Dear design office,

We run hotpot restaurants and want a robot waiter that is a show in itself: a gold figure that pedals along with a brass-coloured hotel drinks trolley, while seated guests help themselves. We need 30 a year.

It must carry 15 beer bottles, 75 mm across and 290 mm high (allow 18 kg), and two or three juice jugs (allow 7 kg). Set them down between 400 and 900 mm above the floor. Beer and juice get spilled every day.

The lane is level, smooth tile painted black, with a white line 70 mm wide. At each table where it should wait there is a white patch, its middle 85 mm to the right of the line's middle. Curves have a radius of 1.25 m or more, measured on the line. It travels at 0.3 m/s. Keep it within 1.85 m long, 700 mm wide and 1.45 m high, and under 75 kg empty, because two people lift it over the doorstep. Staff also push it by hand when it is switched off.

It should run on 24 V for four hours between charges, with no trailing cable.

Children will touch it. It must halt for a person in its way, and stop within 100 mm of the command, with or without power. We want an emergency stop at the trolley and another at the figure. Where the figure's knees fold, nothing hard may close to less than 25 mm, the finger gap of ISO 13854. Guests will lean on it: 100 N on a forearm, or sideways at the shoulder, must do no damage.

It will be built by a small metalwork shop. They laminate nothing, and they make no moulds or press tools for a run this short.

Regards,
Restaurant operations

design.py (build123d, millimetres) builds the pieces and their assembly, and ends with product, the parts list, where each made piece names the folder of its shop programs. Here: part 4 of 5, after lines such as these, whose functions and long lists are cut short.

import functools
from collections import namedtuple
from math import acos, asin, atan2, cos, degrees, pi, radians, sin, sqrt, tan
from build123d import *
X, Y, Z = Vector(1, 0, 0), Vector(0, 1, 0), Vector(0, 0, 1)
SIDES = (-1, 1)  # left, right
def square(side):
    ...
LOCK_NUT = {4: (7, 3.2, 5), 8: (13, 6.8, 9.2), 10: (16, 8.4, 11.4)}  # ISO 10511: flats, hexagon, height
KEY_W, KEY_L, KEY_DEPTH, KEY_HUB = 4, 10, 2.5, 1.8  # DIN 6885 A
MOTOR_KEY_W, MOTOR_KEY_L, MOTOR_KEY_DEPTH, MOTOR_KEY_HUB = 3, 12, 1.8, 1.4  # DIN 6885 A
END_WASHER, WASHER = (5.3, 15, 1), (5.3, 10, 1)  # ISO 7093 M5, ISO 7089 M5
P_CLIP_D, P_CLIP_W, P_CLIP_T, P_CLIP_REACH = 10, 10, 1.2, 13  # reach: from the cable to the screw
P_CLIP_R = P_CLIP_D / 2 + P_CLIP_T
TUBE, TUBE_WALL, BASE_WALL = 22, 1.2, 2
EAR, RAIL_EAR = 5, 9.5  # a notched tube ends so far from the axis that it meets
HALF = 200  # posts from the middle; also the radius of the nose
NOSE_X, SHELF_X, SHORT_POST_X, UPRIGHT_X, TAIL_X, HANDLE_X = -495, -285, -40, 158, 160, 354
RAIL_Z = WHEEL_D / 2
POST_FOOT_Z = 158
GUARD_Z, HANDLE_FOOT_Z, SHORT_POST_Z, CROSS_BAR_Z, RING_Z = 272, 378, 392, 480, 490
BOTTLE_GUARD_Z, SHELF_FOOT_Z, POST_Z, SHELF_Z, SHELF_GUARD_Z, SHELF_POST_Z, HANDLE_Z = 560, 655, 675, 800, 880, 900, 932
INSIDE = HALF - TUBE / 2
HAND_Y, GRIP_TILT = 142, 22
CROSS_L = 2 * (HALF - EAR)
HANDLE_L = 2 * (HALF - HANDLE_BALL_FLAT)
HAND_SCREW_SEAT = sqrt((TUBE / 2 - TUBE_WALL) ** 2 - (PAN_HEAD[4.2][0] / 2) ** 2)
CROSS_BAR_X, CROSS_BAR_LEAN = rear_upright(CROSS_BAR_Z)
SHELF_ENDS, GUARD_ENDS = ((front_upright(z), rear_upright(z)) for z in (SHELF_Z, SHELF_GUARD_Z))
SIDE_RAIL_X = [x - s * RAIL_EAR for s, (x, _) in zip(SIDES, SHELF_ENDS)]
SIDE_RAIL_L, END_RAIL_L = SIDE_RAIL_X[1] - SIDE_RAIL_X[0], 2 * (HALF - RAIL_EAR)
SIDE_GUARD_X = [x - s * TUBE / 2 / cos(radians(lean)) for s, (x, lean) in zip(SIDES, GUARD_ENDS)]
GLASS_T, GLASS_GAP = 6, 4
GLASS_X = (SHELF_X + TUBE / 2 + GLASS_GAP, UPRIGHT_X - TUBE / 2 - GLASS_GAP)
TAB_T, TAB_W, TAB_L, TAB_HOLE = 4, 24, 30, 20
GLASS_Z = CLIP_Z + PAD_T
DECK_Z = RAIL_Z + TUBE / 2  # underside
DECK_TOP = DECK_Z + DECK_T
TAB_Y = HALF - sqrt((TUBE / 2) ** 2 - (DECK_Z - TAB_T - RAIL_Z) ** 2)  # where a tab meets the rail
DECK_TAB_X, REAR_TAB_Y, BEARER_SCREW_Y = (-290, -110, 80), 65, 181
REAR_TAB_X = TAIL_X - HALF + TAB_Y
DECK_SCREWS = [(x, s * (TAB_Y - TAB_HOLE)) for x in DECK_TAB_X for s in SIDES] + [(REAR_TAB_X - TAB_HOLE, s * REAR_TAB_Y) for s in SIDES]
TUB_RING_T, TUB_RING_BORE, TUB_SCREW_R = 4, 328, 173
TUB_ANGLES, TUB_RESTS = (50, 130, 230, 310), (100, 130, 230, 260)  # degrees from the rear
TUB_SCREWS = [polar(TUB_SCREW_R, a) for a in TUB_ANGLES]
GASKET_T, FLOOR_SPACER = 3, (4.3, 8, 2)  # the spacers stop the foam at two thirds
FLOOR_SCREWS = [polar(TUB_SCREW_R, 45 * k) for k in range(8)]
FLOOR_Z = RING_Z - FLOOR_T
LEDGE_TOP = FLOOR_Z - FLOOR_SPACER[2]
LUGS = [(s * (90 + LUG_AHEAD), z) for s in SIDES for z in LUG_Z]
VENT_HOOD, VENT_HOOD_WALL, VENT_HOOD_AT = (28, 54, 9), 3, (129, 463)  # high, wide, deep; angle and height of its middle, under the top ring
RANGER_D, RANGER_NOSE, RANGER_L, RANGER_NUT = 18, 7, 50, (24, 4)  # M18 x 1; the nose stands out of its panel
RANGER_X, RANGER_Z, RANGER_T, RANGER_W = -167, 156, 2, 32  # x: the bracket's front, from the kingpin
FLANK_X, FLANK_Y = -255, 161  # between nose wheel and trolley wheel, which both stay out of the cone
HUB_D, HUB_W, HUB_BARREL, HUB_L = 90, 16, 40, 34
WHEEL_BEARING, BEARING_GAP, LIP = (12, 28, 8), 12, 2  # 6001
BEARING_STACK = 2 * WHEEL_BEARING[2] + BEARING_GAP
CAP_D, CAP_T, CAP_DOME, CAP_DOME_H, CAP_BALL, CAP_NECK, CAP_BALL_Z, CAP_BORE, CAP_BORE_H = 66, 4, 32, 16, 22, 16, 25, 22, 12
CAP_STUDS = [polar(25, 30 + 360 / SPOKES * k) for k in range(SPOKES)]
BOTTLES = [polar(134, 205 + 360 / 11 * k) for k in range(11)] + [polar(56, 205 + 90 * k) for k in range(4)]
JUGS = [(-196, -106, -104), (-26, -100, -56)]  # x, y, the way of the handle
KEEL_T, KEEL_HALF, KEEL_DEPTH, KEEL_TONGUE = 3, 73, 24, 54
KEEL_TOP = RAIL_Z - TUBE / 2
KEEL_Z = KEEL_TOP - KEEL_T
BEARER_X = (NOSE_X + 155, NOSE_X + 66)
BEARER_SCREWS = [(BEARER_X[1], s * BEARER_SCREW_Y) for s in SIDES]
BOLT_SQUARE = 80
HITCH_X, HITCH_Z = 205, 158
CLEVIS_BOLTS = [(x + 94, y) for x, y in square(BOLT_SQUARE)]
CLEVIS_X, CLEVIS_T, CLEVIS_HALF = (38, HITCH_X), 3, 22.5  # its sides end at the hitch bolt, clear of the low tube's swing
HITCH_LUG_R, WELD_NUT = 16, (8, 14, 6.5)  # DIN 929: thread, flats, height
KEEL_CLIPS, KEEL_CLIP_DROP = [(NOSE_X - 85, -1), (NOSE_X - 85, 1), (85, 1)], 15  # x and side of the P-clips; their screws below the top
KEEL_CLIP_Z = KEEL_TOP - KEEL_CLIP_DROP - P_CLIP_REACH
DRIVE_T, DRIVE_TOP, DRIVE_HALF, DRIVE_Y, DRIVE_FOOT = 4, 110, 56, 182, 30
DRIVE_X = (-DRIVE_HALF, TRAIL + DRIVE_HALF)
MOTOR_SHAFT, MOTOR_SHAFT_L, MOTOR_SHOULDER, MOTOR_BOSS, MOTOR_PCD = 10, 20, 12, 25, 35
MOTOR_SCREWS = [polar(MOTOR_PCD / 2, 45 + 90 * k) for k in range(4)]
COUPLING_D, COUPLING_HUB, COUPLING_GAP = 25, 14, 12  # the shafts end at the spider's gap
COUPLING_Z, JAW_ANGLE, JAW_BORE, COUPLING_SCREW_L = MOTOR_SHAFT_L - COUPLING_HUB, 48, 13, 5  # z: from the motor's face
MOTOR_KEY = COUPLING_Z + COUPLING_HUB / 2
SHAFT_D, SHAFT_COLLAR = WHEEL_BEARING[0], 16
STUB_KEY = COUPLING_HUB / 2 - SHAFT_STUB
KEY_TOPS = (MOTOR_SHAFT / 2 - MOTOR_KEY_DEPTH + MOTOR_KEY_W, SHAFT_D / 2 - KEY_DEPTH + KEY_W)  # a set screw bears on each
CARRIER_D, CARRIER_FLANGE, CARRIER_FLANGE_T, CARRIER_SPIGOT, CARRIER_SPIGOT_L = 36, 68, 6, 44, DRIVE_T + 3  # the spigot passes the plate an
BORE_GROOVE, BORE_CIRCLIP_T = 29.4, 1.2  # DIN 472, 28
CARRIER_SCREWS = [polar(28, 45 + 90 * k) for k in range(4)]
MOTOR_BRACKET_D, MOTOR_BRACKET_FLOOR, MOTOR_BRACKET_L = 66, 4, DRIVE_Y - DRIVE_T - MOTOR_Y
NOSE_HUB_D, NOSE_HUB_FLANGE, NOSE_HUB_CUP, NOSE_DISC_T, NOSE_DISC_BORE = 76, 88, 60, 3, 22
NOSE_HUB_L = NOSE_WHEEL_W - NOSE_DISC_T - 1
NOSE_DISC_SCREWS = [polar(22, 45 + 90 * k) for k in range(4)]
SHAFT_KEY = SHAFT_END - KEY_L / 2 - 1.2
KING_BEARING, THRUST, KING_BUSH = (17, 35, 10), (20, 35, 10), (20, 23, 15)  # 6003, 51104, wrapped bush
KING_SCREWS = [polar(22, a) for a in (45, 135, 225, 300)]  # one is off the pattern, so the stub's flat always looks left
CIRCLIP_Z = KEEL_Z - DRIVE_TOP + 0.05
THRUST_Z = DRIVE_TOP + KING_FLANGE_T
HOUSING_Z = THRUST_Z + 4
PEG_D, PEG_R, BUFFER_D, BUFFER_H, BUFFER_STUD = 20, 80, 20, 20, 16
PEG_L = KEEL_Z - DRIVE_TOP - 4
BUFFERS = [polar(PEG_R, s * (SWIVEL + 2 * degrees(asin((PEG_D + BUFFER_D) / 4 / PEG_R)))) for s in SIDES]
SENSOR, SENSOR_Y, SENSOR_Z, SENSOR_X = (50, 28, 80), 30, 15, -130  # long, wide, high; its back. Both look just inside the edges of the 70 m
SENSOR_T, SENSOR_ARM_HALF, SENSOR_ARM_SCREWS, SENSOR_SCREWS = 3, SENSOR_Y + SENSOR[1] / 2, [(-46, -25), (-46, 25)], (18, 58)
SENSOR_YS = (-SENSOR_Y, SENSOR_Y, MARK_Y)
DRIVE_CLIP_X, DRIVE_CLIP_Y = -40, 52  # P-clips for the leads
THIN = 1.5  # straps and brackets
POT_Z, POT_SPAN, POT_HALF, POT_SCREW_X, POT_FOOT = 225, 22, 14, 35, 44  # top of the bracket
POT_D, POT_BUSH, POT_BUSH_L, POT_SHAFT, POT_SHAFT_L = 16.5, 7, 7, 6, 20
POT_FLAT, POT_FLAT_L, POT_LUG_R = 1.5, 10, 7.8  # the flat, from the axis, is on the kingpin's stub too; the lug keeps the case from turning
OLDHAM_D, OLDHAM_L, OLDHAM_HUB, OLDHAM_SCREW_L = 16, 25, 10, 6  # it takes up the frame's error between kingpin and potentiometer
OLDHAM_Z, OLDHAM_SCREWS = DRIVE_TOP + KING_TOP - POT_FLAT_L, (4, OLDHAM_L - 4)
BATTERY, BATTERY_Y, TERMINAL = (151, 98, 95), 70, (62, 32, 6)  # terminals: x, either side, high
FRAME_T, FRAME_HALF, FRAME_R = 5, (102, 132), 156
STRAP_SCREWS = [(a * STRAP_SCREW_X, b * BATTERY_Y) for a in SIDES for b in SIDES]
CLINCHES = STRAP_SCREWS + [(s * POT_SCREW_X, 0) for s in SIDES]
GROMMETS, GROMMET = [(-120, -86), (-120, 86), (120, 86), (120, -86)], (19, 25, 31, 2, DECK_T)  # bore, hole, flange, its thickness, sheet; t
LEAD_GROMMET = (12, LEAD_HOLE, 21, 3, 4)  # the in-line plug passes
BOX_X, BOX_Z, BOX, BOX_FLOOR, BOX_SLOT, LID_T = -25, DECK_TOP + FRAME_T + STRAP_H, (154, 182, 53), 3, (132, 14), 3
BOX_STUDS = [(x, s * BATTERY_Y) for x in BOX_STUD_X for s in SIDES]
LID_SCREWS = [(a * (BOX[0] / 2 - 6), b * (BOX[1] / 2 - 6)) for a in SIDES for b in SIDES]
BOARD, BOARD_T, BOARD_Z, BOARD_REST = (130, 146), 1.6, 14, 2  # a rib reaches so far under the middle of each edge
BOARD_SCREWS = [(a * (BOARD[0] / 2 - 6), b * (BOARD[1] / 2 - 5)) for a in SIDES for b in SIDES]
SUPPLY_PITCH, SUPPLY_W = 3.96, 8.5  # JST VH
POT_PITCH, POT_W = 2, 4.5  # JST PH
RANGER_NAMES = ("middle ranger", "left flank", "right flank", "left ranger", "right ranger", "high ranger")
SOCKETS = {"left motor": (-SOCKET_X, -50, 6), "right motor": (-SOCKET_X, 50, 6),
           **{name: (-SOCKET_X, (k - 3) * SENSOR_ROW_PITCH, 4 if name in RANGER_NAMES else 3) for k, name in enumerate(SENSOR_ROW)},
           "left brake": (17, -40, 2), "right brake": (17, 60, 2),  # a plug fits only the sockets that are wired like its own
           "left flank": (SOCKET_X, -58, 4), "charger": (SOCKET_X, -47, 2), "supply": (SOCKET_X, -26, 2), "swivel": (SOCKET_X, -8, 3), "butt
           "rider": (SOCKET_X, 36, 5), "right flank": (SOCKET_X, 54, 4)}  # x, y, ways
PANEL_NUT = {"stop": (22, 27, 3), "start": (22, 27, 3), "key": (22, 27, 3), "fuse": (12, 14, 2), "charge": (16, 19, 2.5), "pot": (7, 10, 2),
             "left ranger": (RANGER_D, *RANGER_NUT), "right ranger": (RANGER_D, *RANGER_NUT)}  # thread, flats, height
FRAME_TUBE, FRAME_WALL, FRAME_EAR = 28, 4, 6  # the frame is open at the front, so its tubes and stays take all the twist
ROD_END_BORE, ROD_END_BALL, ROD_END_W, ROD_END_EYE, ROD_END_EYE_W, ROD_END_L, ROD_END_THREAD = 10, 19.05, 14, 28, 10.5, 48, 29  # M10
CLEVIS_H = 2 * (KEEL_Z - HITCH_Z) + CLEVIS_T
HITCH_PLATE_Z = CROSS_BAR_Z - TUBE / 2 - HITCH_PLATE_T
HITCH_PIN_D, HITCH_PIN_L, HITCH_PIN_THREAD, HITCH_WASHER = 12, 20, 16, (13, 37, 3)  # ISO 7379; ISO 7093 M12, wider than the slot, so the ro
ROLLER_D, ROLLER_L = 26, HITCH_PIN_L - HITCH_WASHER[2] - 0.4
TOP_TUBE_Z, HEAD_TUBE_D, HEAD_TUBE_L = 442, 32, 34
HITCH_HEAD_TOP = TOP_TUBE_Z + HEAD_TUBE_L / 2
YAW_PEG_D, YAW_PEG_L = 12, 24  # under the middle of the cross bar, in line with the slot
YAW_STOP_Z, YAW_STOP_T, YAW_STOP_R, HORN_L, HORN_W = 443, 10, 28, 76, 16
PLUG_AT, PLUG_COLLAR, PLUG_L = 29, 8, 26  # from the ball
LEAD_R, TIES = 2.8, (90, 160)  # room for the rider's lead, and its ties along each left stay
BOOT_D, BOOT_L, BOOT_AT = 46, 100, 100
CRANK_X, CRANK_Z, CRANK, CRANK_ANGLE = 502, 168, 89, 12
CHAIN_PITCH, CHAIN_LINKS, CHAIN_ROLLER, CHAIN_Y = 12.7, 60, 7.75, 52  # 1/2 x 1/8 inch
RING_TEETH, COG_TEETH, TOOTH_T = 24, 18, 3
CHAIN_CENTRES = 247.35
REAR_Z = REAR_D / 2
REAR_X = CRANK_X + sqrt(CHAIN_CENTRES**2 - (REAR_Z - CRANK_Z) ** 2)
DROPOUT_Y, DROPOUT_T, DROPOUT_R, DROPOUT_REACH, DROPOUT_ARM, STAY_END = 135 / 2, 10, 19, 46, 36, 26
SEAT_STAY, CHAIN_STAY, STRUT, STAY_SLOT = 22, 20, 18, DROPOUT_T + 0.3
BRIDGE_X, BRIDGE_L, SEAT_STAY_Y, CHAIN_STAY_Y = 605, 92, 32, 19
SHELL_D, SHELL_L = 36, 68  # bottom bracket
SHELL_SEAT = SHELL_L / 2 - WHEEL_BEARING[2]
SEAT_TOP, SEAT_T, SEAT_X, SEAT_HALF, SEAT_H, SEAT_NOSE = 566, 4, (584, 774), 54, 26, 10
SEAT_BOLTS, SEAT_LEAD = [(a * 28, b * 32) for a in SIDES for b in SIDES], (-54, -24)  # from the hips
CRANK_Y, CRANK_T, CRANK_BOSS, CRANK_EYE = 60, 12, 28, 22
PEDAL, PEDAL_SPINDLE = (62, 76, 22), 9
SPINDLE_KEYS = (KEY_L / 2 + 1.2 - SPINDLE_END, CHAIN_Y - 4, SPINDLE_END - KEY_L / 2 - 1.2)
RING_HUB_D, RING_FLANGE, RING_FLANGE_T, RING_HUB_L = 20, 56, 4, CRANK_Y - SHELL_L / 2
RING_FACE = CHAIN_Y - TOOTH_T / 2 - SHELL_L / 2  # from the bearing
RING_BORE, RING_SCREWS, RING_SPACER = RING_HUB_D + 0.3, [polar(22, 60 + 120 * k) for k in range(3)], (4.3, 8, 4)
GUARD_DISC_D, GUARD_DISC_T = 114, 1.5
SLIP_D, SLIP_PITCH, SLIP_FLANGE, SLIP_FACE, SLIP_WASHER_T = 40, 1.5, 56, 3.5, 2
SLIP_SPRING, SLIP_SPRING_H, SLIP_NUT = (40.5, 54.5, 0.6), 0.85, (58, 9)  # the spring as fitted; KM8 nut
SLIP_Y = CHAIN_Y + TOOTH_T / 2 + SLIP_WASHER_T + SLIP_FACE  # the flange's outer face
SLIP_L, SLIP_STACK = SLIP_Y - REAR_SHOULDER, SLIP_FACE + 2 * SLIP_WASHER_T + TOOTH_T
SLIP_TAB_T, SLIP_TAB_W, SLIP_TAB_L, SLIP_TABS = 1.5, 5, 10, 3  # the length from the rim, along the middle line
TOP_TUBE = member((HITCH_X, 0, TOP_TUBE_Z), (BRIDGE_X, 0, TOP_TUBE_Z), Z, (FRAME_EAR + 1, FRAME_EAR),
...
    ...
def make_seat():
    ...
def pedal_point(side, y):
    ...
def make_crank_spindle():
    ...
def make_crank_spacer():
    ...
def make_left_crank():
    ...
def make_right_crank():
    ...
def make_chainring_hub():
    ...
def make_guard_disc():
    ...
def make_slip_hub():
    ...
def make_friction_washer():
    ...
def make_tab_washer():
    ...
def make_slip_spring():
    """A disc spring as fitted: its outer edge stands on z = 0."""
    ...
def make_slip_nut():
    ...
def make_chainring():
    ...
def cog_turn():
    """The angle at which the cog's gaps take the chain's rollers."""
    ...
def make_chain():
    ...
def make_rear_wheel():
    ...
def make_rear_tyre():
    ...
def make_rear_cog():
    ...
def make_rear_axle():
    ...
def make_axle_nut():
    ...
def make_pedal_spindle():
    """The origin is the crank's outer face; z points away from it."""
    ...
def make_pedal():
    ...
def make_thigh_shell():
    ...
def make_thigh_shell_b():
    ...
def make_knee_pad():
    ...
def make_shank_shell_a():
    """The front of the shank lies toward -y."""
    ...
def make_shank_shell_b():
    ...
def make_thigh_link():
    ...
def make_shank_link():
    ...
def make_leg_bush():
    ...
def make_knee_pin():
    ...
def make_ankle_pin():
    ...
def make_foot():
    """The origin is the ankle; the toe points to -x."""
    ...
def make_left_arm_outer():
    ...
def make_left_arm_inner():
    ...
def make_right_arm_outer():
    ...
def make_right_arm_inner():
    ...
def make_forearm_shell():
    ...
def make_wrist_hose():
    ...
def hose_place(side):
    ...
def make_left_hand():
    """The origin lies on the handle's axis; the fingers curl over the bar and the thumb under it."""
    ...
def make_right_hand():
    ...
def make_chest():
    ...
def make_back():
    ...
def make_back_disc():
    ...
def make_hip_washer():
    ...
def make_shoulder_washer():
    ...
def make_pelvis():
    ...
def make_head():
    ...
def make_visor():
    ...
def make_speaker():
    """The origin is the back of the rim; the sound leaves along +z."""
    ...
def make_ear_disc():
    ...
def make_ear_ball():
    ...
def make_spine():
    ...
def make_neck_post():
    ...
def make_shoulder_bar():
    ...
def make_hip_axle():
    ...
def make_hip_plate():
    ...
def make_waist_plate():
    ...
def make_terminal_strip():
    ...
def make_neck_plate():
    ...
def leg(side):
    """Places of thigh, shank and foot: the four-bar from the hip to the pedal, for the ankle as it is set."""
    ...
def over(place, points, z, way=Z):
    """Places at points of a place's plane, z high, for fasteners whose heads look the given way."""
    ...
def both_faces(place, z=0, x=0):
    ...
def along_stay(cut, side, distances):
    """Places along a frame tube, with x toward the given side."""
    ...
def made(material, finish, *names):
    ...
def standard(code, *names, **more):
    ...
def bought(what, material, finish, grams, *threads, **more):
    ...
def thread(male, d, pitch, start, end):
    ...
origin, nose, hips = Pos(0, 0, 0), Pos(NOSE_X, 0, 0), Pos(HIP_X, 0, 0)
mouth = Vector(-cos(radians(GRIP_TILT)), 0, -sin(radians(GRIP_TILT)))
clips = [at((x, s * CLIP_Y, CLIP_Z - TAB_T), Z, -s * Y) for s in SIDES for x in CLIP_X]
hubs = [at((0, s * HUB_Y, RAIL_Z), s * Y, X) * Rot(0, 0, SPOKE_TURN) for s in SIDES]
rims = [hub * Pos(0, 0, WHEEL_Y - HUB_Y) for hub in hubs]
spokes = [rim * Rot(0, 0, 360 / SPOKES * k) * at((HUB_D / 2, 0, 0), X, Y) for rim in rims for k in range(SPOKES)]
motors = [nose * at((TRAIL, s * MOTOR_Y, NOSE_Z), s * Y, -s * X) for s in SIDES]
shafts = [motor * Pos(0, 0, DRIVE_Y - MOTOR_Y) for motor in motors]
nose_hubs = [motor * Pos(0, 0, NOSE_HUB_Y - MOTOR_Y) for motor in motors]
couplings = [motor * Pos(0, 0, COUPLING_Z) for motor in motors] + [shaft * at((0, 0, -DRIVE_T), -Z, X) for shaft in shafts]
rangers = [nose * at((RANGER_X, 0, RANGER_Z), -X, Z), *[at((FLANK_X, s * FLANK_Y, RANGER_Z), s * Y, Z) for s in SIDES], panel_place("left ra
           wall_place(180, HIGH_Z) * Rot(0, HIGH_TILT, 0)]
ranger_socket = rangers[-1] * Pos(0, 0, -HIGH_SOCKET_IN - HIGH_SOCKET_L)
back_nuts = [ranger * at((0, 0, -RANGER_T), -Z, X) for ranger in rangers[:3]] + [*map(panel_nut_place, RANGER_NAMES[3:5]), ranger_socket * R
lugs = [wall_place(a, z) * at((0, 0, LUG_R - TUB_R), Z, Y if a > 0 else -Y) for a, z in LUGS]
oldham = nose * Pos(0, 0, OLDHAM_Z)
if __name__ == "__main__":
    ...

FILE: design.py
    box = nose * Pos(BOX_X, 0, BOX_Z)
    sockets = {name: box * Pos(x, y, BOARD_Z + BOARD_T) for name, (x, y, _) in SOCKETS.items()}
    hitch, bearing_w = Pos(HITCH_X, 0, HITCH_Z), WHEEL_BEARING[2]
    rod_end = LOW_TUBE.place * Pos(0, 0, -PLUG_AT - PLUG_COLLAR)
    crank = at((CRANK_X, 0, CRANK_Z), Y, pedal_point(1, 0) - (CRANK_X, 0, CRANK_Z))
    ring_hub, ring_face = crank * Pos(0, 0, SHELL_L / 2), crank * Pos(0, 0, SHELL_L / 2 + RING_FACE)
    guard_z = (-RING_FLANGE_T - GUARD_DISC_T, TOOTH_T + RING_SPACER[2])
    chain = at((CRANK_X, CHAIN_Y, CRANK_Z), -Y, (REAR_X - CRANK_X, 0, REAR_Z - CRANK_Z))
    rear = at((REAR_X, 0, REAR_Z), Y, X)
    slip = rear * at((0, 0, SLIP_Y), -Z, X)
    thighs, shanks, feet = zip(*map(leg, SIDES))
    shoulders, head = Pos(SHOULDER_X, 0, SHOULDER_Z), Pos(HEAD_X, 0, HEAD_Z)
    arms = [shoulders * at(s * ARM_Y * Y, s * Y, ELBOW - shoulders.position) for s in SIDES]
    forearms = [at(ELBOW + s * ARM_Y * Y, s * Y, -X) for s in SIDES]
    ears = [head * at((EAR_X, s * EAR_Y, EAR_Z), s * Y, X) for s in SIDES]
    hip_ends = both_faces(hips * at((0, 0, HIP_Z), Y, X), HIP_AXLE_END)
    shaft_ends = [hub * Pos(0, 0, NOSE_HUB_L) for hub in nose_hubs] + both_faces(crank, CRANK_Y + CRANK_T)[::-1] + hip_ends[::-1]
    lead_holes = over(hips, [SEAT_LEAD], SEAT_TOP - SEAT_T, -Z) + over(hips, [WAIST_LEAD], WAIST_PLATE_Z + SPINE_PLATE_T) + over(origin, [(NECK_X, 0)], NECK_PLATE_Z, -Z)
    p_clips = [nose * at((DRIVE_CLIP_X, s * DRIVE_CLIP_Y, DRIVE_TOP), Z, s * Y) for s in SIDES] + [at((x, s * KEEL_HALF, KEEL_CLIP_Z), s * Y, Z) for x, s in KEEL_CLIPS]
    inline = p_clips[-1] * at((0, 0, P_CLIP_R), Y, X)
    rider_stop, strip = at(RIDER_STOP, Y, Z), hips * Pos(STRIP_X, 0, WAIST_PLATE_Z + SPINE_PLATE_T)
    seam_screws = [arm * at((SEAM_SCREW, s * ARM_R, 0), s * Y, Z) for s, arm in zip(SIDES, arms)]
    sole_holes = [(x - PEDAL_AHEAD, 0) for x in PEDAL_SCREWS]

    assembly = Compound(children=[
        Pos(0, 0, RAIL_Z) * make_base_rail(),  # Base rail-1
        *[nose * Location((0, 0, z), (0, 0, a)) * make_half_hoop() for z, a in ((RAIL_Z, 0), (RING_Z, 0), (RING_Z, 180))],  # Half hoop
        nose * Pos(0, 0, GUARD_Z) * make_nose_guard(),  # Nose guard-1
        *[Pos(NOSE_X, s * HALF, POST_FOOT_Z) * make_front_post() for s in SIDES],  # Front post
        *[Pos(SHORT_POST_X, s * HALF, RAIL_Z + EAR) * make_short_post() for s in SIDES],  # Short post
        *[Pos(NOSE_X, s * HALF, SHELF_FOOT_Z) * make_shelf_upright() for s in SIDES],  # Shelf upright
        *[Pos(SHORT_POST_X, s * HALF, HANDLE_FOOT_Z) * make_handle_upright() for s in SIDES],  # Handle upright
        at((HANDLE_X, -HANDLE_L / 2, HANDLE_Z), Y, mouth) * make_handle_bar(),  # Handle bar-1
        *[at((HANDLE_X, s * HALF, HANDLE_Z), s * Y) * make_handle_ball() for s in SIDES],  # Handle ball
        at((CROSS_BAR_X, -CROSS_L / 2, CROSS_BAR_Z), Y, Z.rotate(Axis.Y, CROSS_BAR_LEAN)) * make_cross_bar(),  # Cross bar-1
        at((BEARER_X[0], -CROSS_L / 2, RAIL_Z), Y, X) * make_bearer(),  # Bearer-1
        at((BEARER_X[1], -CROSS_L / 2, RAIL_Z), Y, X) * make_nose_bearer(),  # Nose bearer-1
        *[at((SIDE_RAIL_X[0], s * HALF, SHELF_Z), X, Z) * make_shelf_side_rail() for s in SIDES],  # Shelf side rail
        *[at((SIDE_GUARD_X[0], s * HALF, SHELF_GUARD_Z), X, Z) * make_side_guard() for s in SIDES],  # Side guard
        *[at((x, -END_RAIL_L / 2, SHELF_Z), Y, Z.rotate(Axis.Y, lean)) * make_shelf_end_rail() for x, lean in SHELF_ENDS],  # Shelf end rail
        *[at((x, -INSIDE, SHELF_GUARD_Z), Y) * make_end_guard() for x, _ in GUARD_ENDS],  # End guard
        *[nose * Location((0, 0, RING_Z), (0, 0, a)) * make_bottle_guard() for a in (0, 180)],  # Bottle guard
        Pos(0, 0, RAIL_Z) * make_rear_guard(),  # Rear guard-1
        *[Pos(x, s * HALF, z) * make_finial() for x, z in ((NOSE_X, POST_Z), (SHELF_X, SHELF_POST_Z), (SHORT_POST_X, SHORT_POST_Z)) for s in SIDES],  # Finial
        *[at((x, s * TAB_Y, DECK_Z - TAB_T), Z, -s * Y) * make_deck_tab() for s in SIDES for x in DECK_TAB_X],  # Deck tab
        *[at((REAR_TAB_X, s * REAR_TAB_Y, DECK_Z - TAB_T), Z, -X) * make_deck_tab() for s in SIDES],  # Deck tab
        *[lug * make_tub_lug() for lug in lugs],  # Tub lug
        *[at((NOSE_X, s * HALF, POST_FOOT_Z), -Z) * make_tube_plug(TUBE, TUBE_WALL) for s in SIDES],  # Post plug
        *[nose * Location((0, 0, DECK_Z - TAB_T), (0, 0, a)) * make_tub_rest() for a in TUB_RESTS],  # Tub rest
        *[clip * make_glass_clip() for clip in clips],  # Glass clip
        at((0, 0, RAIL_Z), Y) * make_axle(),  # Axle-1
        Pos(0, 0, KEEL_TOP) * make_keel(),  # Keel-1
        *[place * make_nut(*WELD_NUT) for place in over(origin, CLEVIS_BOLTS, KEEL_TOP)],  # Clevis nut
        nose * Pos(PEG_R, 0, KEEL_Z - PEG_L) * make_stop_peg(),  # Stop peg-1
        rangers[0] * Pos(0, 0, -RANGER_T) * make_ranger_bracket(),  # Ranger bracket-1
        *[Location((FLANK_X, 0, 0), (0, 0, a)) * make_flank_bracket() for a in (180, 0)],  # Flank bracket
        Pos(HITCH_X, 0, HITCH_PLATE_Z) * make_hitch_plate(),  # Hitch plate-1
        Pos(CROSS_BAR_X, 0, HITCH_PLATE_Z - YAW_PEG_L) * make_yaw_peg(),  # Yaw peg-1
        *[clip * Pos(TAB_HOLE, 0, TAB_T) * Rot(180, 0, 0) * make_glass_pad() for clip in clips],  # Glass pad
        Pos(sum(GLASS_X) / 2, 0, GLASS_Z) * make_glass_shelf(),  # Glass shelf-1
        Pos(0, 0, DECK_Z) * make_deck(),  # Deck-1
        *[place * make_button_screw(4, 6) for place in over(origin, DECK_SCREWS, DECK_TOP)],  # Deck screw
        *[place * make_tapping_screw(4.2, 9.5) for place in over(origin, BEARER_SCREWS, DECK_TOP)],  # Bearer screw
        *[place * make_clinch_nut() for place in over(nose, CLINCHES, DECK_Z, -Z)],  # Clinch nut
        *[place * make_grommet(*GROMMET) for place in over(nose, GROMMETS, DECK_TOP)],  # Grommet
        nose * Pos(0, 0, DECK_TOP) * make_tub(),  # Tub-1
        nose * Pos(0, 0, DECK_TOP) * make_tub_ring(),  # Tub ring-1
        nose * Pos(0, 0, LEDGE_TOP - TUB_RING_T) * make_floor_ledge(),  # Floor ledge-1
        ranger_socket * make_ranger_socket(),  # Ranger socket-1
        wall_place(*VENT_HOOD_AT) * make_vent_hood(),  # Vent hood-1
        *[lug * Pos(0, 0, TAB_T) * make_button_screw(4, 12) for lug in lugs],  # Lug screw
        *[inside_wall(wall_place(*lug), LOCK_NUT[4][0]) * make_lock_nut(4) for lug in LUGS],  # Lug nut
        *[place * make_button_screw(4, 10) for place in over(nose, TUB_SCREWS[1:3], DECK_Z - TAB_T, -Z)],  # Front tub screw
        *[place * make_button_screw(4, 6) for place in over(nose, TUB_SCREWS[::3], DECK_Z, -Z)],  # Rear tub screw
        nose * Pos(0, 0, LEDGE_TOP) * make_floor_gasket(),  # Floor gasket-1
        *[place * ring(*FLOOR_SPACER) for place in over(nose, FLOOR_SCREWS, LEDGE_TOP)],  # Floor spacer
        nose * Pos(0, 0, FLOOR_Z) * make_raised_floor(),  # Raised floor-1
        *[place * make_button_screw(4, 8) for place in over(nose, FLOOR_SCREWS, RING_Z)],  # Floor screw

        *[hub * make_wheel_hub() for hub in hubs],  # Wheel hub
        *[spoke * make_spoke() for spoke in spokes],  # Spoke
        *[rim * make_rim() for rim in rims],  # Rim
        *[rim * make_trolley_tyre() for rim in rims],  # Trolley tyre
        *[hub * Pos(0, 0, LIP + z) * make_outer_ring(*WHEEL_BEARING) for hub in hubs for z in (0, bearing_w + BEARING_GAP)],  # Wheel outer ring
        *[hub * Pos(0, 0, LIP + z) * make_inner_ring(*WHEEL_BEARING) for hub in hubs for z in (0, bearing_w + BEARING_GAP)],  # Wheel inner ring
        *[place * Pos(0, 0, bearing_w) * make_outer_spacer() for place in shafts + [hub * Pos(0, 0, LIP) for hub in hubs]],  # Outer spacer
        *[place * Pos(0, 0, z) * make_inner_spacer() for places, z in ((shafts, bearing_w), (hubs, LIP + bearing_w), (shafts, BEARING_STACK)) for place in places],  # Inner spacer
        *[hub * Pos(0, 0, LIP + BEARING_STACK) * make_lock_nut(10) for hub in hubs],  # Wheel nut
        *[hub * Pos(0, 0, HUB_L) * make_hub_cap() for hub in hubs],  # Hub cap

        *[place * make_stud(6, 20) for hub in hubs for place in over(hub, CAP_STUDS, HUB_L + CAP_T + 6)],  # Cap stud
        *[place * make_dome_nut() for hub in hubs for place in over(hub, CAP_STUDS, HUB_L + CAP_T)],  # Dome nut

        nose * make_drive_plate(),  # Drive plate-1
        *[nose * at((x - s * DRIVE_T, 0, DRIVE_TOP - DRIVE_T), s * X, s * Y) * make_drive_rib() for s, x in zip(SIDES, DRIVE_X)],  # Drive rib
        nose * Pos(0, 0, DRIVE_TOP) * make_kingpin(),  # Kingpin-1
        *[place * make_cap_screw(5, 12) for place in over(nose, KING_SCREWS, DRIVE_TOP - DRIVE_T, -Z)],  # Kingpin screw
        nose * Pos(0, 0, THRUST_Z) * make_thrust_shaft_washer(),  # Thrust shaft washer-1
        nose * Pos(0, 0, THRUST_Z) * make_thrust_housing_washer(),  # Thrust housing washer-1
        nose * Pos(0, 0, HOUSING_Z) * make_kingpin_housing(),  # Kingpin housing-1
        nose * Pos(0, 0, THRUST_Z + THRUST[2] + 2) * make_kingpin_bush(),  # Kingpin bush-1
        nose * Pos(0, 0, KEEL_Z - KING_BEARING[2]) * make_outer_ring(*KING_BEARING),  # Kingpin outer ring-1
        nose * Pos(0, 0, KEEL_Z - KING_BEARING[2]) * make_inner_ring(*KING_BEARING),  # Kingpin inner ring-1
        nose * Pos(0, 0, DRIVE_TOP + CIRCLIP_Z) * make_circlip(),  # Circlip-1
        *[place * make_cap_screw(8, 16) for place in over(nose, square(BOLT_SQUARE), KEEL_TOP)],  # Housing screw
        *[place * make_buffer() for place in over(nose, BUFFERS, DRIVE_TOP)],  # Buffer
        *[place * make_lock_nut(8) for place in over(nose, BUFFERS, DRIVE_TOP - DRIVE_T, -Z)],  # Buffer nut
        *[motor * make_motor_bracket() for motor in motors],  # Motor bracket
        *[motor * make_gear_motor() for motor in motors],  # Gear motor
        *[motor * make_gear_motor_shaft() for motor in motors],  # Motor shaft
        *[place * make_button_screw(4, 10) for motor in motors for place in over(motor, MOTOR_SCREWS, MOTOR_BRACKET_FLOOR)],  # Motor screw
        *[motor * key_place(MOTOR_SHAFT, MOTOR_KEY, MOTOR_KEY_DEPTH) * make_key(MOTOR_KEY_W, MOTOR_KEY_L) for motor in motors],  # Motor key
        *[hub * make_coupling_hub(MOTOR_SHAFT, MOTOR_KEY_W, MOTOR_KEY_HUB) for hub in couplings[:2]],  # Coupling
        *[hub * Pos(0, 0, COUPLING_HUB) * make_coupling_spider() for hub in couplings[:2]],  # Coupling spider
        *[hub * make_coupling_hub(SHAFT_D, KEY_W, KEY_HUB) for hub in couplings[2:]],  # Coupling hub
        *[hub * at((KEY_TOPS[k // 2] + COUPLING_SCREW_L, 0, COUPLING_HUB / 2), X) * make_set_screw(4, COUPLING_SCREW_L) for k, hub in enumerate(couplings)],  # Coupling screw
        *[shaft * make_bearing_carrier() for shaft in shafts],  # Bearing carrier
        *[place * make_cap_screw(4, 20) for shaft in shafts for place in over(shaft, CARRIER_SCREWS, CARRIER_FLANGE_T)],  # Carrier screw
        *[shaft * Pos(0, 0, z) * make_outer_ring(*WHEEL_BEARING) for shaft in shafts for z in (0, bearing_w + BEARING_GAP)],  # Nose outer ring
        *[shaft * Pos(0, 0, z) * make_inner_ring(*WHEEL_BEARING) for shaft in shafts for z in (0, bearing_w + BEARING_GAP)],  # Nose inner ring
        *[shaft * Pos(0, 0, -BORE_CIRCLIP_T) * make_carrier_circlip() for shaft in shafts],  # Carrier circlip
        *[shaft * make_wheel_shaft() for shaft in shafts],  # Wheel shaft
        *[place * key_place(SHAFT_D, z) * make_key() for place, z in [(shaft, SHAFT_KEY) for shaft in shafts] + [(crank, z) for z in SPINDLE_KEYS] + [(shaft, STUB_KEY) for shaft in shafts]],  # Key
        *[hub * make_nose_hub() for hub in nose_hubs],  # Nose hub
        *[hub * make_nose_tyre() for hub in nose_hubs],  # Nose tyre
        *[hub * Pos(0, 0, NOSE_HUB_L) * make_nose_disc() for hub in nose_hubs],  # Nose disc
        *[place * make_button_screw(4, 10) for hub in nose_hubs for place in over(hub, NOSE_DISC_SCREWS, NOSE_HUB_L + NOSE_DISC_T)],  # Disc screw
        *[end * ring(*END_WASHER) for end in shaft_ends],  # End washer
        *[end * Pos(0, 0, END_WASHER[2]) * make_button_screw(5, 12) for end in shaft_ends],  # End screw
        nose * make_sensor_bracket(),  # Sensor bracket-1
        *[place * make_cap_screw(4, 8) for place in over(nose, SENSOR_ARM_SCREWS, DRIVE_TOP + SENSOR_T)],  # Sensor bracket screw
        *[nose * Pos(SENSOR_X, y, SENSOR_Z) * make_line_sensor() for y in SENSOR_YS],  # Line sensor
        *[nose * at((SENSOR_X + SENSOR_T, y, SENSOR_Z + z), X) * make_button_screw(4, 10) for y in SENSOR_YS for z in SENSOR_SCREWS],  # Sensor screw
        *[place * make_grommet(*LEAD_GROMMET) for place in lead_holes],  # Lead grommet
        *[clip * make_p_clip() for clip in p_clips],  # P-clip
        *[clip * Pos(P_CLIP_REACH, 0, 2 * P_CLIP_T) * make_button_screw(4, 8) for clip in p_clips],  # Clip screw
        inline * make_hitch_connector(),  # Hitch connector-1
        *[ranger * make_ranger() for ranger in rangers],  # Ranger
        *[place * make_nut(RANGER_D, *RANGER_NUT) for place in back_nuts + rangers[:-1]],  # Ranger nut

        nose * Pos(0, 0, DECK_TOP) * make_pot_bracket(),  # Pot bracket-1
        *[place * make_button_screw(4, 6) for place in over(nose, CLINCHES[4:], DECK_TOP + THIN)],  # Pot bracket screw
        nose * at((0, 0, POT_Z), -Z, X) * make_pot(),  # Potentiometer-1
        nose * at((0, 0, POT_Z), -Z, X) * make_pot_shaft(),  # Pot shaft-1
        nose * at((0, 0, POT_Z - THIN), -Z, X) * make_nut(*PANEL_NUT["pot"]),  # Pot nut-1
        oldham * make_pot_coupling(),  # Pot coupling-1
        *[oldham * at((0, -POT_FLAT - OLDHAM_SCREW_L, z), -Y) * make_set_screw(3, OLDHAM_SCREW_L) for z in OLDHAM_SCREWS],  # Pot coupling screw
        nose * Pos(0, 0, DECK_TOP) * make_battery_frame(),  # Battery frame-1
        *[nose * Pos(0, s * BATTERY_Y, DECK_TOP) * make_battery() for s in SIDES],  # Battery
        *[nose * Pos(0, s * BATTERY_Y, DECK_TOP + FRAME_T) * make_battery_strap() for s in SIDES],  # Battery strap
        *[nose * Pos(0, s * BATTERY_Y, BOX_Z - THIN) * make_battery_pad() for s in SIDES],  # Battery pad
        *[place * make_cap_screw(4, 12) for place in over(nose, STRAP_SCREWS, DECK_TOP + FRAME_T + THIN)],  # Strap screw
        *[place * make_box_stud() for place in over(box, sorted(BOX_STUDS, key=lambda p: p[1]), -THIN)],  # Box stud
        box * make_control_box(),  # Control box-1
        *[place * make_lock_nut(4) for place in over(box, BOX_STUDS, BOX_FLOOR)],  # Box nut
        box * Pos(0, 0, BOARD_Z) * make_controller_board(),  # Controller board-1
        *[place * make_tapping_screw(2.9, 9.5) for place in over(box, BOARD_SCREWS, BOARD_Z + BOARD_T)],  # Board screw
        sockets["supply"] * make_connector(2, SUPPLY_PITCH, SUPPLY_W),  # Supply connector-1
        *[sockets[name] * make_connector(6) for name in ("left motor", "right motor")],  # Motor connector
        *[sockets[name] * make_connector(3) for name in ("left line", "right line", "mark")],  # Sensor connector
        *[sockets[name] * make_connector(4, POT_PITCH, POT_W) for name in RANGER_NAMES],  # Ranger connector
        sockets["charger"] * make_connector(2, POT_PITCH, POT_W),  # Inhibit connector-1
        sockets["swivel"] * make_connector(3, POT_PITCH, POT_W),  # Pot connector-1
        sockets["buttons"] * make_connector(4),  # Button connector-1
        sockets["rider"] * make_connector(5),  # Rider connector-1
        *[sockets[name] * make_connector(2) for name in ("left brake", "right brake")],  # Two-way connector
        box * Pos(0, 0, BOX[2]) * make_box_lid(),  # Box lid-1
        *[place * make_tapping_screw(2.9, 9.5) for place in over(box, LID_SCREWS, BOX[2] + LID_T)],  # Lid screw
        *[place * make_stop_button() for place in (panel_place("stop"), rider_stop)],  # Stop button
        *[place * make_stop_button_head() for place in (panel_place("stop"), rider_stop)],  # Stop button head
        panel_place("start") * make_start_button(),  # Start button-1
        panel_place("key") * make_key_switch(),  # Key switch-1
        *[place * make_nut(*PANEL_NUT["stop"]) for place in [*map(panel_nut_place, ("stop", "key", "start")), rider_stop * at((0, 0, -RIDER_STOP_PAD[1]), -Z, X)]],  # Switch nut
        panel_place("fuse") * make_fuse_holder(),  # Fuse holder-1
        panel_nut_place("fuse") * make_nut(*PANEL_NUT["fuse"]),  # Fuse holder nut-1
        panel_place("charge") * make_charging_socket(),  # Charging socket-1
        panel_nut_place("charge") * make_nut(*PANEL_NUT["charge"]),  # Socket nut-1

        Pos(0, 0, KEEL_Z) * make_clevis(),  # Clevis-1
        *[place * make_cap_screw(8, 16) for place in over(origin, CLEVIS_BOLTS, KEEL_Z - CLEVIS_T, -Z)],  # Clevis screw
        *[place * make_hitch_spacer() for place in both_faces(hitch, ROD_END_W / 2)],  # Hitch spacer
        hitch * make_rod_end_ball(),  # Rod end ball-1
        Pos(HITCH_X, 0, KEEL_TOP) * make_cap_screw(8, 50),  # Hitch bolt-1
        at((HITCH_X, 0, KEEL_Z - CLEVIS_H), -Z) * make_lock_nut(8),  # Hitch nut-1
        rod_end * make_rod_end(),  # Rod end-1
        rod_end * Pos(0, 0, PLUG_AT - 5) * make_nut(10, 16, 5),  # Jam nut-1
        rod_end * Pos(0, 0, PLUG_AT) * make_hitch_plug(),  # Hitch plug-1
        rod_end * Pos(0, 0, BOOT_AT) * make_cable_boot(),  # Cable boot-1
        Pos(HITCH_X, 0, HITCH_HEAD_TOP - HEAD_TUBE_L) * make_hitch_head(),  # Hitch head-1
        Pos(HITCH_X, 0, YAW_STOP_Z) * make_yaw_stop(),  # Yaw stop-1
        Pos(HITCH_X, 0, HITCH_HEAD_TOP) * make_hitch_roller(),  # Hitch roller-1
        Pos(HITCH_X, 0, HITCH_HEAD_TOP + ROLLER_L) * ring(*HITCH_WASHER),  # Hitch washer-1
        Pos(HITCH_X, 0, HITCH_HEAD_TOP) * make_hitch_pin(),  # Hitch pin-1

        TOP_TUBE.place * make_top_tube(),  # Top tube-1
        LOW_TUBE.place * make_low_tube(),  # Low tube-1
        at((BRIDGE_X, -BRIDGE_L / 2, TOP_TUBE_Z), Y) * make_stay_bridge(),  # Stay bridge-1
        *[at((BRIDGE_X, s * BRIDGE_L / 2, TOP_TUBE_Z), s * Y) * make_tube_plug(FRAME_TUBE, FRAME_WALL) for s in SIDES],  # Tube plug
        *[cut.place * make_seat_stay() for cut in SEAT_STAYS],  # Seat stay
        *[cut.place * make_chain_stay() for cut in CHAIN_STAYS],  # Chain stay
        *[at((REAR_X, s * (DROPOUT_Y + DROPOUT_T / 2) + DROPOUT_T / 2, REAR_Z), -Y, X) * make_dropout() for s in SIDES],  # Dropout
        crank * make_bracket_shell(),  # Bracket shell-1
        *[tie * make_cable_tie(CHAIN_STAY) for tie in along_stay(CHAIN_STAYS[0], Z, TIES)],  # Low tie
        *[tie * make_cable_tie(SEAT_STAY) for tie in along_stay(SEAT_STAYS[0], -X, TIES)],  # High tie
        FRONT_STRUT.place * make_front_strut(),  # Front strut-1
        REAR_STRUT.place * make_rear_strut(),  # Rear strut-1
        hips * Pos(0, 0, SEAT_TOP) * make_seat(),  # Seat-1
        crank * make_crank_spindle(),  # Crank spindle-1
        *[place * make_outer_ring(*WHEEL_BEARING) for place in both_faces(crank, SHELL_SEAT)[::-1]],  # Crank outer ring
        *[place * make_inner_ring(*WHEEL_BEARING) for place in both_faces(crank, SHELL_SEAT)[::-1]],  # Crank inner ring
        crank * Pos(0, 0, -CRANK_Y) * make_crank_spacer(),  # Crank spacer-1
        crank * Pos(0, 0, -CRANK_Y - CRANK_T) * make_left_crank(),  # Left crank-1
        crank * Pos(0, 0, CRANK_Y) * make_right_crank(),  # Right crank-1
        ring_hub * make_chainring_hub(),  # Chainring hub-1
        ring_face * make_chainring(),  # Chainring-1
        *[place * ring(*RING_SPACER) for place in over(ring_face, RING_SCREWS, TOOTH_T)],  # Guard spacer
        *[ring_face * Pos(0, 0, z) * make_guard_disc() for z in guard_z],  # Guard disc
        *[place * make_button_screw(4, 20) for place in over(ring_face, RING_SCREWS, guard_z[1] + GUARD_DISC_T)],  # Chainring screw
        *[place * make_lock_nut(4) for place in over(ring_face, RING_SCREWS, guard_z[0], -Z)],  # Chainring nut
        slip * make_slip_hub(),  # Slip hub-1
        *[slip * Pos(0, 0, z) * make_friction_washer() for z in (SLIP_FACE, SLIP_STACK - SLIP_WASHER_T)],  # Friction washer
        slip * Pos(0, 0, SLIP_STACK) * make_tab_washer(),  # Tab washer-1
        slip * Pos(0, 0, SLIP_STACK + SLIP_TAB_T) * make_slip_spring(),  # Disc spring-1
        slip * Pos(0, 0, SLIP_STACK + SLIP_TAB_T + SLIP_SPRING_H) * make_slip_nut(),  # Slip nut-1
        chain * make_chain(),  # Chain-1
        chain * Location((CHAIN_CENTRES, 0, -TOOTH_T / 2), (0, 0, cog_turn())) * make_rear_cog(),  # Rear cog-1
        rear * make_rear_wheel(),  # Rear wheel-1
        rear * make_rear_tyre(),  # Rear tyre-1
        rear * make_rear_axle(),  # Rear axle-1
        *[place * make_axle_nut() for place in both_faces(rear, DROPOUT_Y + DROPOUT_T)[::-1]],  # Axle nut
        at(pedal_point(-1, CRANK_Y + CRANK_T), -Y) * make_pedal_spindle(),  # Left pedal spindle-1
        at(pedal_point(1, CRANK_Y + CRANK_T), Y) * make_pedal_spindle(),  # Right pedal spindle-1
        feet[0] * Pos(-PEDAL_AHEAD, 0, -PEDAL_BELOW) * make_pedal(),  # Left pedal-1
        feet[1] * Pos(-PEDAL_AHEAD, 0, -PEDAL_BELOW) * make_pedal(),  # Right pedal-1

        hips * Pos(0, 0, HIP_PLATE_Z) * make_hip_plate(),  # Hip plate-1
        hips * Pos(0, 0, SPINE_Z) * make_spine(),  # Spine-1
        hips * at((0, 0, HIP_Z), Y) * make_hip_axle(),  # Hip axle-1
        hips * Pos(0, 0, WAIST_PLATE_Z) * make_waist_plate(),  # Waist plate-1
        strip * make_terminal_strip(),  # Terminal strip-1
        *[place * make_button_screw(4, 8) for place in over(hips, STRIP_SCREWS, strip.position.Z + STRIP_FOOT)],  # Strip screw
        hips * Pos(0, 0, NECK_PLATE_Z) * make_neck_plate(),  # Neck plate-1
        Pos(NECK_X, 0, NECK_POST_Z) * make_neck_post(),  # Neck post-1
        shoulders * at((0, 0, 0), Y, X) * make_shoulder_bar(),  # Shoulder bar-1
        hips * Pos(0, 0, HIP_Z) * make_pelvis(),  # Pelvis-1
        *[hips * at((0, s * (PELVIS_HALF + 0.5), HIP_Z), s * Y, X) * make_hip_washer() for s in SIDES],  # Hip washer
        *[shoulders * at((0, s * SHOULDER_BOSS_Y, 0), s * Y, X) * make_shoulder_washer() for s in SIDES],  # Shoulder washer
        *[place * ring(*WASHER) for place in over(hips, SEAT_BOLTS, SEAT_TOP - SEAT_T, -Z)],  # Seat washer
        *[place * make_cap_screw(5, 14) for place in over(hips, SEAT_BOLTS, SEAT_TOP - SEAT_T - WASHER[2], -Z)],  # Seat screw
        shoulders * make_chest(),  # Chest-1
        hips * at((-SPINE / 2, 0, CHEST_SCREW_Z), X) * make_insert(),  # Chest insert-1
        hips * at((SPINE / 2, 0, CHEST_SCREW_Z), X) * make_cap_screw(5, 35),  # Chest screw-1
        shoulders * make_back(),  # Back-1
        at((DISC_X, 0, DISC_Z), X) * make_back_disc(),  # Back disc-1
        *[place * make_cap_screw(4, 20) for place in over(hips, BACK_SCREWS, NECK_POST_Z + BACK_SCREW_GRIP)],  # Back screw
        *[place * make_button_screw(4, 8) for place in over(hips, WAIST_SCREWS, WAIST_Z, -Z)],  # Waist screw
        head * make_head(),  # Head-1
        *[at((NECK_X - SPINE / 2 - NECK_SOCKET, 0, HEAD_Z + z), -X) * make_tapping_screw(4.2, 13) for z in HEAD_SCREWS],  # Head screw
        head * at((SPEAKER_X, 0, 0), -X) * make_speaker(),  # Speaker-1
        head * make_visor(),  # Visor-1
        *[ear * Pos(0, 0, EAR_PAD - EAR_Y) * make_insert() for ear in ears],  # Ear insert
        *[ear * Pos(0, 0, EAR_T + 8) * make_stud(5, EAR_STUD) for ear in ears],  # Ear stud
        *[ear * make_ear_disc() for ear in ears],  # Ear disc
        *[ear * Pos(0, 0, EAR_T) * make_ear_ball() for ear in ears],  # Ear ball

        arms[0] * make_left_arm_outer(),  # Left arm outer-1
        arms[0] * Rot(180, 0, 0) * make_left_arm_inner(),  # Left arm inner-1
        arms[1] * make_right_arm_outer(),  # Right arm outer-1
        arms[1] * Rot(180, 0, 0) * make_right_arm_inner(),  # Right arm inner-1
        *[place * make_forearm_shell() for forearm in forearms for place in both_faces(forearm)],  # Forearm shell
        *[place * Pos(x, 0, -STANDOFF_L / 2) * make_standoff() for arm, forearm in zip(arms, forearms) for place, x in [(arm, ARM_SCREW)] + [(forearm, x) for x in (0, *FOREARM_SCREWS)]],  # Standoff
        *[place * make_button_screw(4, 25) for arm in arms for x in (ARM_SCREW, UPPER_ARM) for place in both_faces(arm, ARM_W / 2, x)],  # Arm screw
        *[place * make_button_screw(4, 25) for forearm in forearms for x in FOREARM_SCREWS for place in both_faces(forearm, FOREARM_W / 2, x)],  # Forearm screw
        *[arm * Pos(0, 0, ARM_W / 2) * make_button_screw(5, 16) for arm in arms],  # Shoulder screw
        *[place * at((0, 0, -SKIN), -Z, X) * make_nut(*SEAM_NUT) for place in seam_screws],  # Seam nut
        *[place * ring(*WASHER) for place in seam_screws],  # Seam washer
        *[place * Pos(0, 0, WASHER[2]) * make_button_screw(5, 10) for place in seam_screws],  # Seam screw
        *[hose_place(s) * make_wrist_hose() for s in SIDES],  # Wrist hose
        Pos(HANDLE_X, -HAND_Y, HANDLE_Z) * make_left_hand(),  # Left hand-1
        Pos(HANDLE_X, HAND_Y, HANDLE_Z) * make_right_hand(),  # Right hand-1
        *[at(Vector(HANDLE_X, s * HAND_Y, HANDLE_Z) - mouth * HAND_SCREW_SEAT, mouth) * make_tapping_screw(4.2, 16) for s in SIDES],  # Hand screw

        *[thigh * make_thigh_link() for thigh in thighs],  # Thigh link
        *[shank * make_shank_link() for shank in shanks],  # Shank link

        *[place * make_leg_bush() for links, (wide, _) in ((thighs, THIGH_LINK), (shanks, SHANK_LINK)) for link in links for place in both_faces(link, wide / 2)],  # Leg bush
        *[thigh * Rot(0, 0, -BED_DIAGONAL) * make_thigh_shell() for thigh in thighs],  # Thigh shell
        *[thigh * Rot(180, 0, 0) * Rot(0, 0, -BED_DIAGONAL) * make_thigh_shell_b() for thigh in thighs],  # Thigh shell B
        *[shank * make_shank_shell_a() for shank in shanks],  # Shank shell A
        *[shank * Rot(180, 0, 0) * make_shank_shell_b() for shank in shanks],  # Shank shell B
        *[shank * Pos(0, 0, z) * make_knee_pad() for shank in shanks for z in (TONGUE_W / 2 + 1, -TONGUE_W / 2 - 1 - KNEE_PAD_T)],  # Knee pad
        *[place * make_tapping_screw(4.2, 25) for thigh in thighs for place in both_faces(thigh, THIGH_W / 2, THIGH_SCREW)],  # Thigh screw
        *[place * make_tapping_screw(2.9, 19) for thigh in thighs for place in both_faces(thigh, THIGH_W / 2, SMALL_THIGH_SCREW)],  # Small thigh screw
        *[place * make_tapping_screw(4.2, 25) for shank in shanks for x in SHANK_SCREWS for place in both_faces(shank, SHANK_W / 2, x)],  # Shank screw
        *[thigh * Pos(THIGH, 0, 0) * make_knee_pin() for thigh in thighs],  # Knee pin
        *[place * make_button_screw(5, 25) for thigh in thighs for place in both_faces(thigh, THIGH_W / 2, THIGH)],  # Knee screw
        *[shank * Pos(SHANK, 0, 0) * make_ankle_pin() for shank in shanks],  # Ankle pin
        *[place * make_button_screw(5, 25) for shank in shanks for place in both_faces(shank, SHANK_W / 2, SHANK)],  # Ankle screw
        *[place * ring(*ANKLE_WASHER) for shank in shanks for place in both_faces(shank, SHANK_LINK[0] / 2 - LINK_WALL - ANKLE_WASHER[2], SHANK)],  # Ankle washer
        *[foot * make_foot() for foot in feet],  # Foot
        *[place * make_insert() for foot in feet for place in over(foot, sole_holes, -SOLE, -Z)],  # Foot insert
        *[place * make_cap_screw(5, 30) for foot in feet for place in over(foot, sole_holes, -SOLE - PEDAL[2], -Z)],  # Pedal screw

        *[place * make_bottle() for place in over(nose, BOTTLES, RING_Z)],  # Bottle
        Location((*JUGS[0][:2], GLASS_Z + GLASS_T), (0, 0, JUGS[0][2])) * make_jug(),  # Green jug-1
        Location((*JUGS[1][:2], GLASS_Z + GLASS_T), (0, 0, JUGS[1][2])) * make_jug(),  # Red jug-1
    ])

    # ------------------------------------------------------------ pieces
    GOLD, CREAM = "#c8842c paint", "#e8e4d4 paint"
    MOTOR = "planetary gear motor 42 mm, 24 V, 60 rpm, 5 N m, keyed 10 mm shaft, with Hall encoder"
    POT = "conductive-plastic potentiometer 10k, M7 bush with locating lug, 6 mm D shaft"
    STOP = "latching mushroom stop button, 22 mm, 1 NC, 10 A"
    THRUST_BEARING = "51104 thrust ball bearing, greased"
    ROD_END = "male rod end M10, ISO 12240-4 K, 14 kN"
    REAR_WHEEL = "bicycle rear wheel 14 x 2.125 inch with tyre, hub 135 wide with freewheel thread, and 14 mm axle"
    LEFT_PEDAL, RIGHT_PEDAL = (f"child's bicycle pedal 1/2 x 20, {hand}, with toe-clip holes" for hand in ("left", "right"))
    pieces = {
        # the brass lies on a nickel strike, and the rods are bright drawn
        **made("stainless steel 304", "brass", "Base rail", "Half hoop", "Nose guard", "Front post", "Short post", "Shelf upright", "Handle upright", "Handle bar", "Handle ball", "Bearer", "Nose bearer",
               "Shelf side rail", "Side guard", "Shelf end rail", "End guard", "Bottle guard", "Rear guard", "Finial", "Deck tab", "Tub rest", "Glass clip", "Axle", "Keel", "Stop peg",
               "Ranger bracket", "Flank bracket", "Tub lug", "Hub cap"),
        **made("aluminium 6061-T6", "brass", "Wheel hub", "Spoke"),
        **made("aluminium 6063-T6", "brass", "Rim"),
        **made("stainless steel 304", "brushed stainless steel", "Cross bar", "Hitch plate", "Yaw peg", "Deck", "Tub", "Tub ring", "Floor ledge", "Ranger socket", "Raised floor", "Clevis", "Hitch spacer", "Tab washer"),
        **made("foam", "black rubber", "Floor gasket"),  # closed-cell EPDM
        **made("foam", "#e8dcc0 rubber", "Knee pad"),  # soft, open-cell
        **made("structural steel S355", "black paint", "Drive plate", "Drive rib"),
        **made("steel DC01", "zinc steel", "Pot bracket"),
        **made("steel DC01", "black paint", "Battery strap"),
        **made("steel C45", "blackened steel", "Kingpin", "Wheel shaft", "Crank spindle", "Slip hub"),
        **made("stainless steel 303", "stainless steel", "Inner spacer", "Outer spacer", "Crank spacer", "Knee pin", "Ankle pin"),
        **made("aluminium 6061-T6", "aluminium", "Kingpin housing", "Motor bracket", "Bearing carrier", "Chainring hub", "Guard disc", "Thigh link", "Shank link", "Ear disc"),
        **made("aluminium 6061-T6", "red paint", "Nose hub", "Nose disc"),
        **made("brass C360", "brass", "Ear ball"),
        **made("acetal (POM)", "white plastic", "Hitch roller", "Leg bush", "Hip washer", "Shoulder washer"),
        **made("structural steel S355", CREAM, "Hitch plug", "Hitch head", "Yaw stop", "Top tube", "Low tube", "Stay bridge", "Seat stay", "Chain stay", "Dropout", "Bracket shell", "Front strut", "Rear strut", "Seat"),
        **made("mild steel S235", "zinc steel", "Sensor bracket", "Hip plate", "Spine", "Hip axle", "Waist plate", "Neck plate", "Neck post", "Shoulder bar"),
        **made("structural steel S355", "zinc steel", "Left crank", "Right crank", "Chainring", "Rear cog"),
        **made("PA12", GOLD, "Pelvis", "Chest", "Back", "Head", "Left arm outer", "Left arm inner", "Right arm outer", "Right arm inner", "Forearm shell", "Thigh shell", "Thigh shell B", "Shank shell A", "Shank shell B", "Foot"),
        **made("PA12", "black paint", "Visor"),
        **made("PA12", "yellow paint", "Left hand", "Right hand"),
        **made("PA12", "grey plastic", "Control box", "Vent hood"),
        **made("ABS", "grey plastic", "Battery frame", "Box lid"),
        **made("ABS", "white plastic", "Back disc"),
        **made("FR4", "green", "Controller board"),
        **standard("ISO7380 M4x6", "Deck screw", "Rear tub screw", "Pot bracket screw", finish="stainless steel"),
        **standard("ISO7380 M4x8", "Waist screw", "Clip screw", "Strip screw", finish="stainless steel"),
        **standard("ISO7380 M4x10", "Front tub screw", "Motor screw", "Disc screw", "Sensor screw", finish="stainless steel"),
        **standard("ISO7380 M4x12", "Lug screw", finish="stainless steel"),
        **standard("ISO7380 M4x20", "Chainring screw", finish="stainless steel"),
        **standard("ISO7380 M4x25", "Arm screw", "Forearm screw", finish="stainless steel"),
        **standard("ISO7380 M5x10", "Seam screw", finish="stainless steel"),
        **standard("ISO7380 M5x12", "End screw", finish="stainless steel"),
        **standard("ISO7380 M5x16", "Shoulder screw", finish="stainless steel"),
        **standard("ISO7380 M5x25", "Knee screw", "Ankle screw", finish="stainless steel"),
        **standard("ISO4762 M4x8", "Sensor bracket screw"),
        **standard("ISO4762 M4x12", "Strap screw"),
        **standard("ISO4762 M4x20", "Back screw", "Carrier screw"),
        **standard("ISO4762 M5x12", "Kingpin screw"),
        **standard("ISO4762 M5x14", "Seat screw"),
        **standard("ISO4762 M5x30", "Pedal screw"),
        **standard("ISO4762 M5x35", "Chest screw"),
        **standard("ISO4762 M8x16", "Housing screw", "Clevis screw"),
        **standard("ISO4762 M8x50", "Hitch bolt"),
        **standard("ISO4026 M3x6", "Pot coupling screw"),
        **standard("ISO4026 M4x5", "Coupling screw"),
        **standard("TAPPING 2.9x9.5", "Board screw", "Lid screw"),
        **standard("TAPPING 2.9x19", "Small thigh screw", finish="stainless steel"),
        **standard("TAPPING 4.2x9.5", "Bearer screw", finish="stainless steel"),
        **standard("TAPPING 4.2x13", "Head screw"),
        **standard("TAPPING 4.2x25", "Thigh screw", "Shank screw", finish="stainless steel"),
        **standard("TAPPING 4.2x16", "Hand screw"),
        **standard("ISO10511 M4", "Box nut", "Chainring nut", "Lug nut"),
        **standard("ISO7040 M8", "Buffer nut", "Hitch nut"),
        **standard("ISO7040 M10", "Wheel nut"),
        **standard("ISO4032 M5", "Seam nut"),
        **standard("ISO4035 M10", "Jam nut"),
        **standard("ROD M5x30", "Ear stud"),
        **standard("ROD M6x20", "Cap stud"),
        **standard("ISO7089 M5", "Seat washer", "Seam washer"),
        **standard("CLINCH M4", "Clinch nut"),  # the hardened kind, for stainless sheet
        **standard("STUD M4x12", "Box stud"),
        **standard("INSERT M5x7", "Chest insert", "Ear insert", "Foot insert"),
        **standard("FOOT 10x3", "Glass pad"),
        **standard("BEARING 6001", *(f"{where} {which} ring" for where in ("Wheel", "Nose", "Crank") for which in ("inner", "outer"))),
        **standard("BEARING 6003", "Kingpin inner ring", "Kingpin outer ring"),
        "Dome nut": {"bought": "DIN1587 M6", "finish": "brass"},
        "Glass shelf": bought("toughened glass 6 mm, edges ground", "glass", "clear", 2390),
        "Floor screw": bought("button head sealing screw M4 x 8, with an O-ring under its head", "stainless steel 304", "stainless steel", 1.1, thread(True, 4, 0.7, 0, -8)),
        "Floor spacer": bought("spacer washer 4.3 x 8 x 2", "stainless steel 304", "stainless steel", 0.6),
        "Battery pad": bought("self-adhesive foam strip 30 x 6, 130 long", "foam", "black rubber", 3),
        "Grommet": bought("open rubber grommet 25 x 19 for 1.5 mm sheet", "rubber", "black rubber", 3),
        "Lead grommet": bought("open rubber grommet 16 x 12 for 4 mm sheet", "rubber", "black rubber", 1.9),
        "P-clip": bought("nylon P-clip 10 mm, 10 wide, M4, black", "PA6", "black plastic", 0.85),
        "Hitch connector": bought("in-line plug and socket M8, 4 poles, 3 A", "TPU and brass", "black plastic", 14),
        "Terminal strip": bought("barrier terminal strip, 4 ways, 10 A", "PA6 and brass", "black plastic", 16),
        "Clevis nut": bought("hexagon weld nut DIN 929 M8, stainless", "stainless steel 304", "brass", 5.3, thread(False, 8, 1.25, 0, WELD_NUT[2])),
        "Guard spacer": bought("spacer sleeve 4.3 x 8 x 4", "aluminium", "aluminium", 0.4),
        "Hitch washer": bought("large or penny washer ISO7093 M12, 37 x 3, zinc steel", "mild steel", "zinc steel", 22.2),
        "Low tie": bought("cable tie 100 x 2.5", "PA6", "white plastic", 0.3),
        "High tie": bought("cable tie 120 x 2.5", "PA6", "white plastic", 0.3),
        "Tube plug": bought("ribbed end plug for 28 x 4 tube", "LDPE", "white plastic", 3),
        "Post plug": bought("ribbed end plug for 22 x 1.2 tube", "LDPE", "black plastic", 1.7),
        "Ankle washer": bought("rubber washer 10.5 x 20 x 1, NBR 70", "rubber NBR", "black rubber", 0.3),
        "Trolley tyre": bought("solid round pram tyre 22 mm, 375 outside", "rubber", "black rubber", 480),
        "Nose tyre": bought("solid treaded tyre 130 x 36", "rubber", "black rubber", 310),
        "Thrust shaft washer": bought(THRUST_BEARING, "bearing steel 100Cr6", "ground steel", 14.8),
        "Thrust housing washer": bought(THRUST_BEARING, "bearing steel 100Cr6", "ground steel", 24.2),
        "Kingpin bush": bought("wrapped composite bush 20 x 23 x 15", "mild steel strip with sintered bronze and PTFE lining", "tin-plated steel", 11.4),
        "Circlip": bought("shaft circlip DIN 471 17 x 1, groove 16.2 x 1.1", "spring steel", "blackened spring steel", 0.83),
        "Carrier circlip": bought("bore circlip DIN 472 28 x 1.2, groove 29.4 x 1.3", "spring steel", "blackened spring steel", 1.8),
        "Buffer": bought("stop pin 20 x 20 for side loads: steel core 12 in a urethane sleeve, stud M8 x 16", "steel and urethane", "black plastic", 29, thread(True, 8, 1.25, 0, -BUFFER_STUD)),
        "Gear motor": bought(MOTOR, "steel and zinc", "steel", 710, *(thread(False, 4, 0.7, (x, y, 0), (x, y, -8)) for x, y in MOTOR_SCREWS)),
        "Motor shaft": bought(MOTOR, "steel C45", "steel", 20.5),
        "Motor key": bought("parallel key DIN6885 A 3 x 3 x 12, steel C45", "steel C45", "bright steel", 0.8),
        **{name: bought(f"jaw coupling hub 25 x 14, steel, bore {bore} with keyway", "steel C45", "blackened steel", grams, thread(False, 4, 0.7, (top + 0.3, 0, COUPLING_HUB / 2), (COUPLING_D / 2, 0, COUPLING_HUB / 2)))
           for name, bore, top, grams in zip(("Coupling", "Coupling hub"), (MOTOR_SHAFT, SHAFT_D), KEY_TOPS, (52, 48))},
        "Coupling spider": bought("spider for jaw coupling 25, 98 Shore A, 9 N m", "TPU", "red plastic", 3.5),
        "Key": bought("parallel key DIN6885 A 4 x 4 x 10, steel C45", "steel C45", "bright steel", 1.15),
        "End washer": bought("large or penny washer ISO7093 M5, 15 x 1, zinc steel", "mild steel", "zinc steel", 1.2),
        "Line sensor": bought("photoelectric mark sensor 24 V, NPN open collector, 40 mA", "ABS", "#1f9a55 plastic", 110, *(thread(False, 4, 0.7, (0, 0, z), (-8, 0, z)) for z in SENSOR_SCREWS)),
        "Ranger": bought("ultrasonic distance sensor M18 x 1, 40 kHz, 60 degree cone, 30 to 800 mm, 24 V, 25 mA, output 0 to 10 V, with multiplex wire", "PBT", "black plastic", 25,
                         thread(True, RANGER_D, 1, RANGER_NOSE, RANGER_NOSE - RANGER_L + 2)),
        "Ranger nut": bought("thin panel nut M18x1, hexagon 24, 4 thick, brass", "brass", "black", 8, thread(False, RANGER_D, 1, 0, RANGER_NUT[1])),
        "Potentiometer": bought(POT, "zinc steel", "zinc steel", 6.5, thread(True, POT_BUSH, 0.75, 1, POT_BUSH_L)),
        "Pot shaft": bought(POT, "aluminium", "aluminium", 1.6),
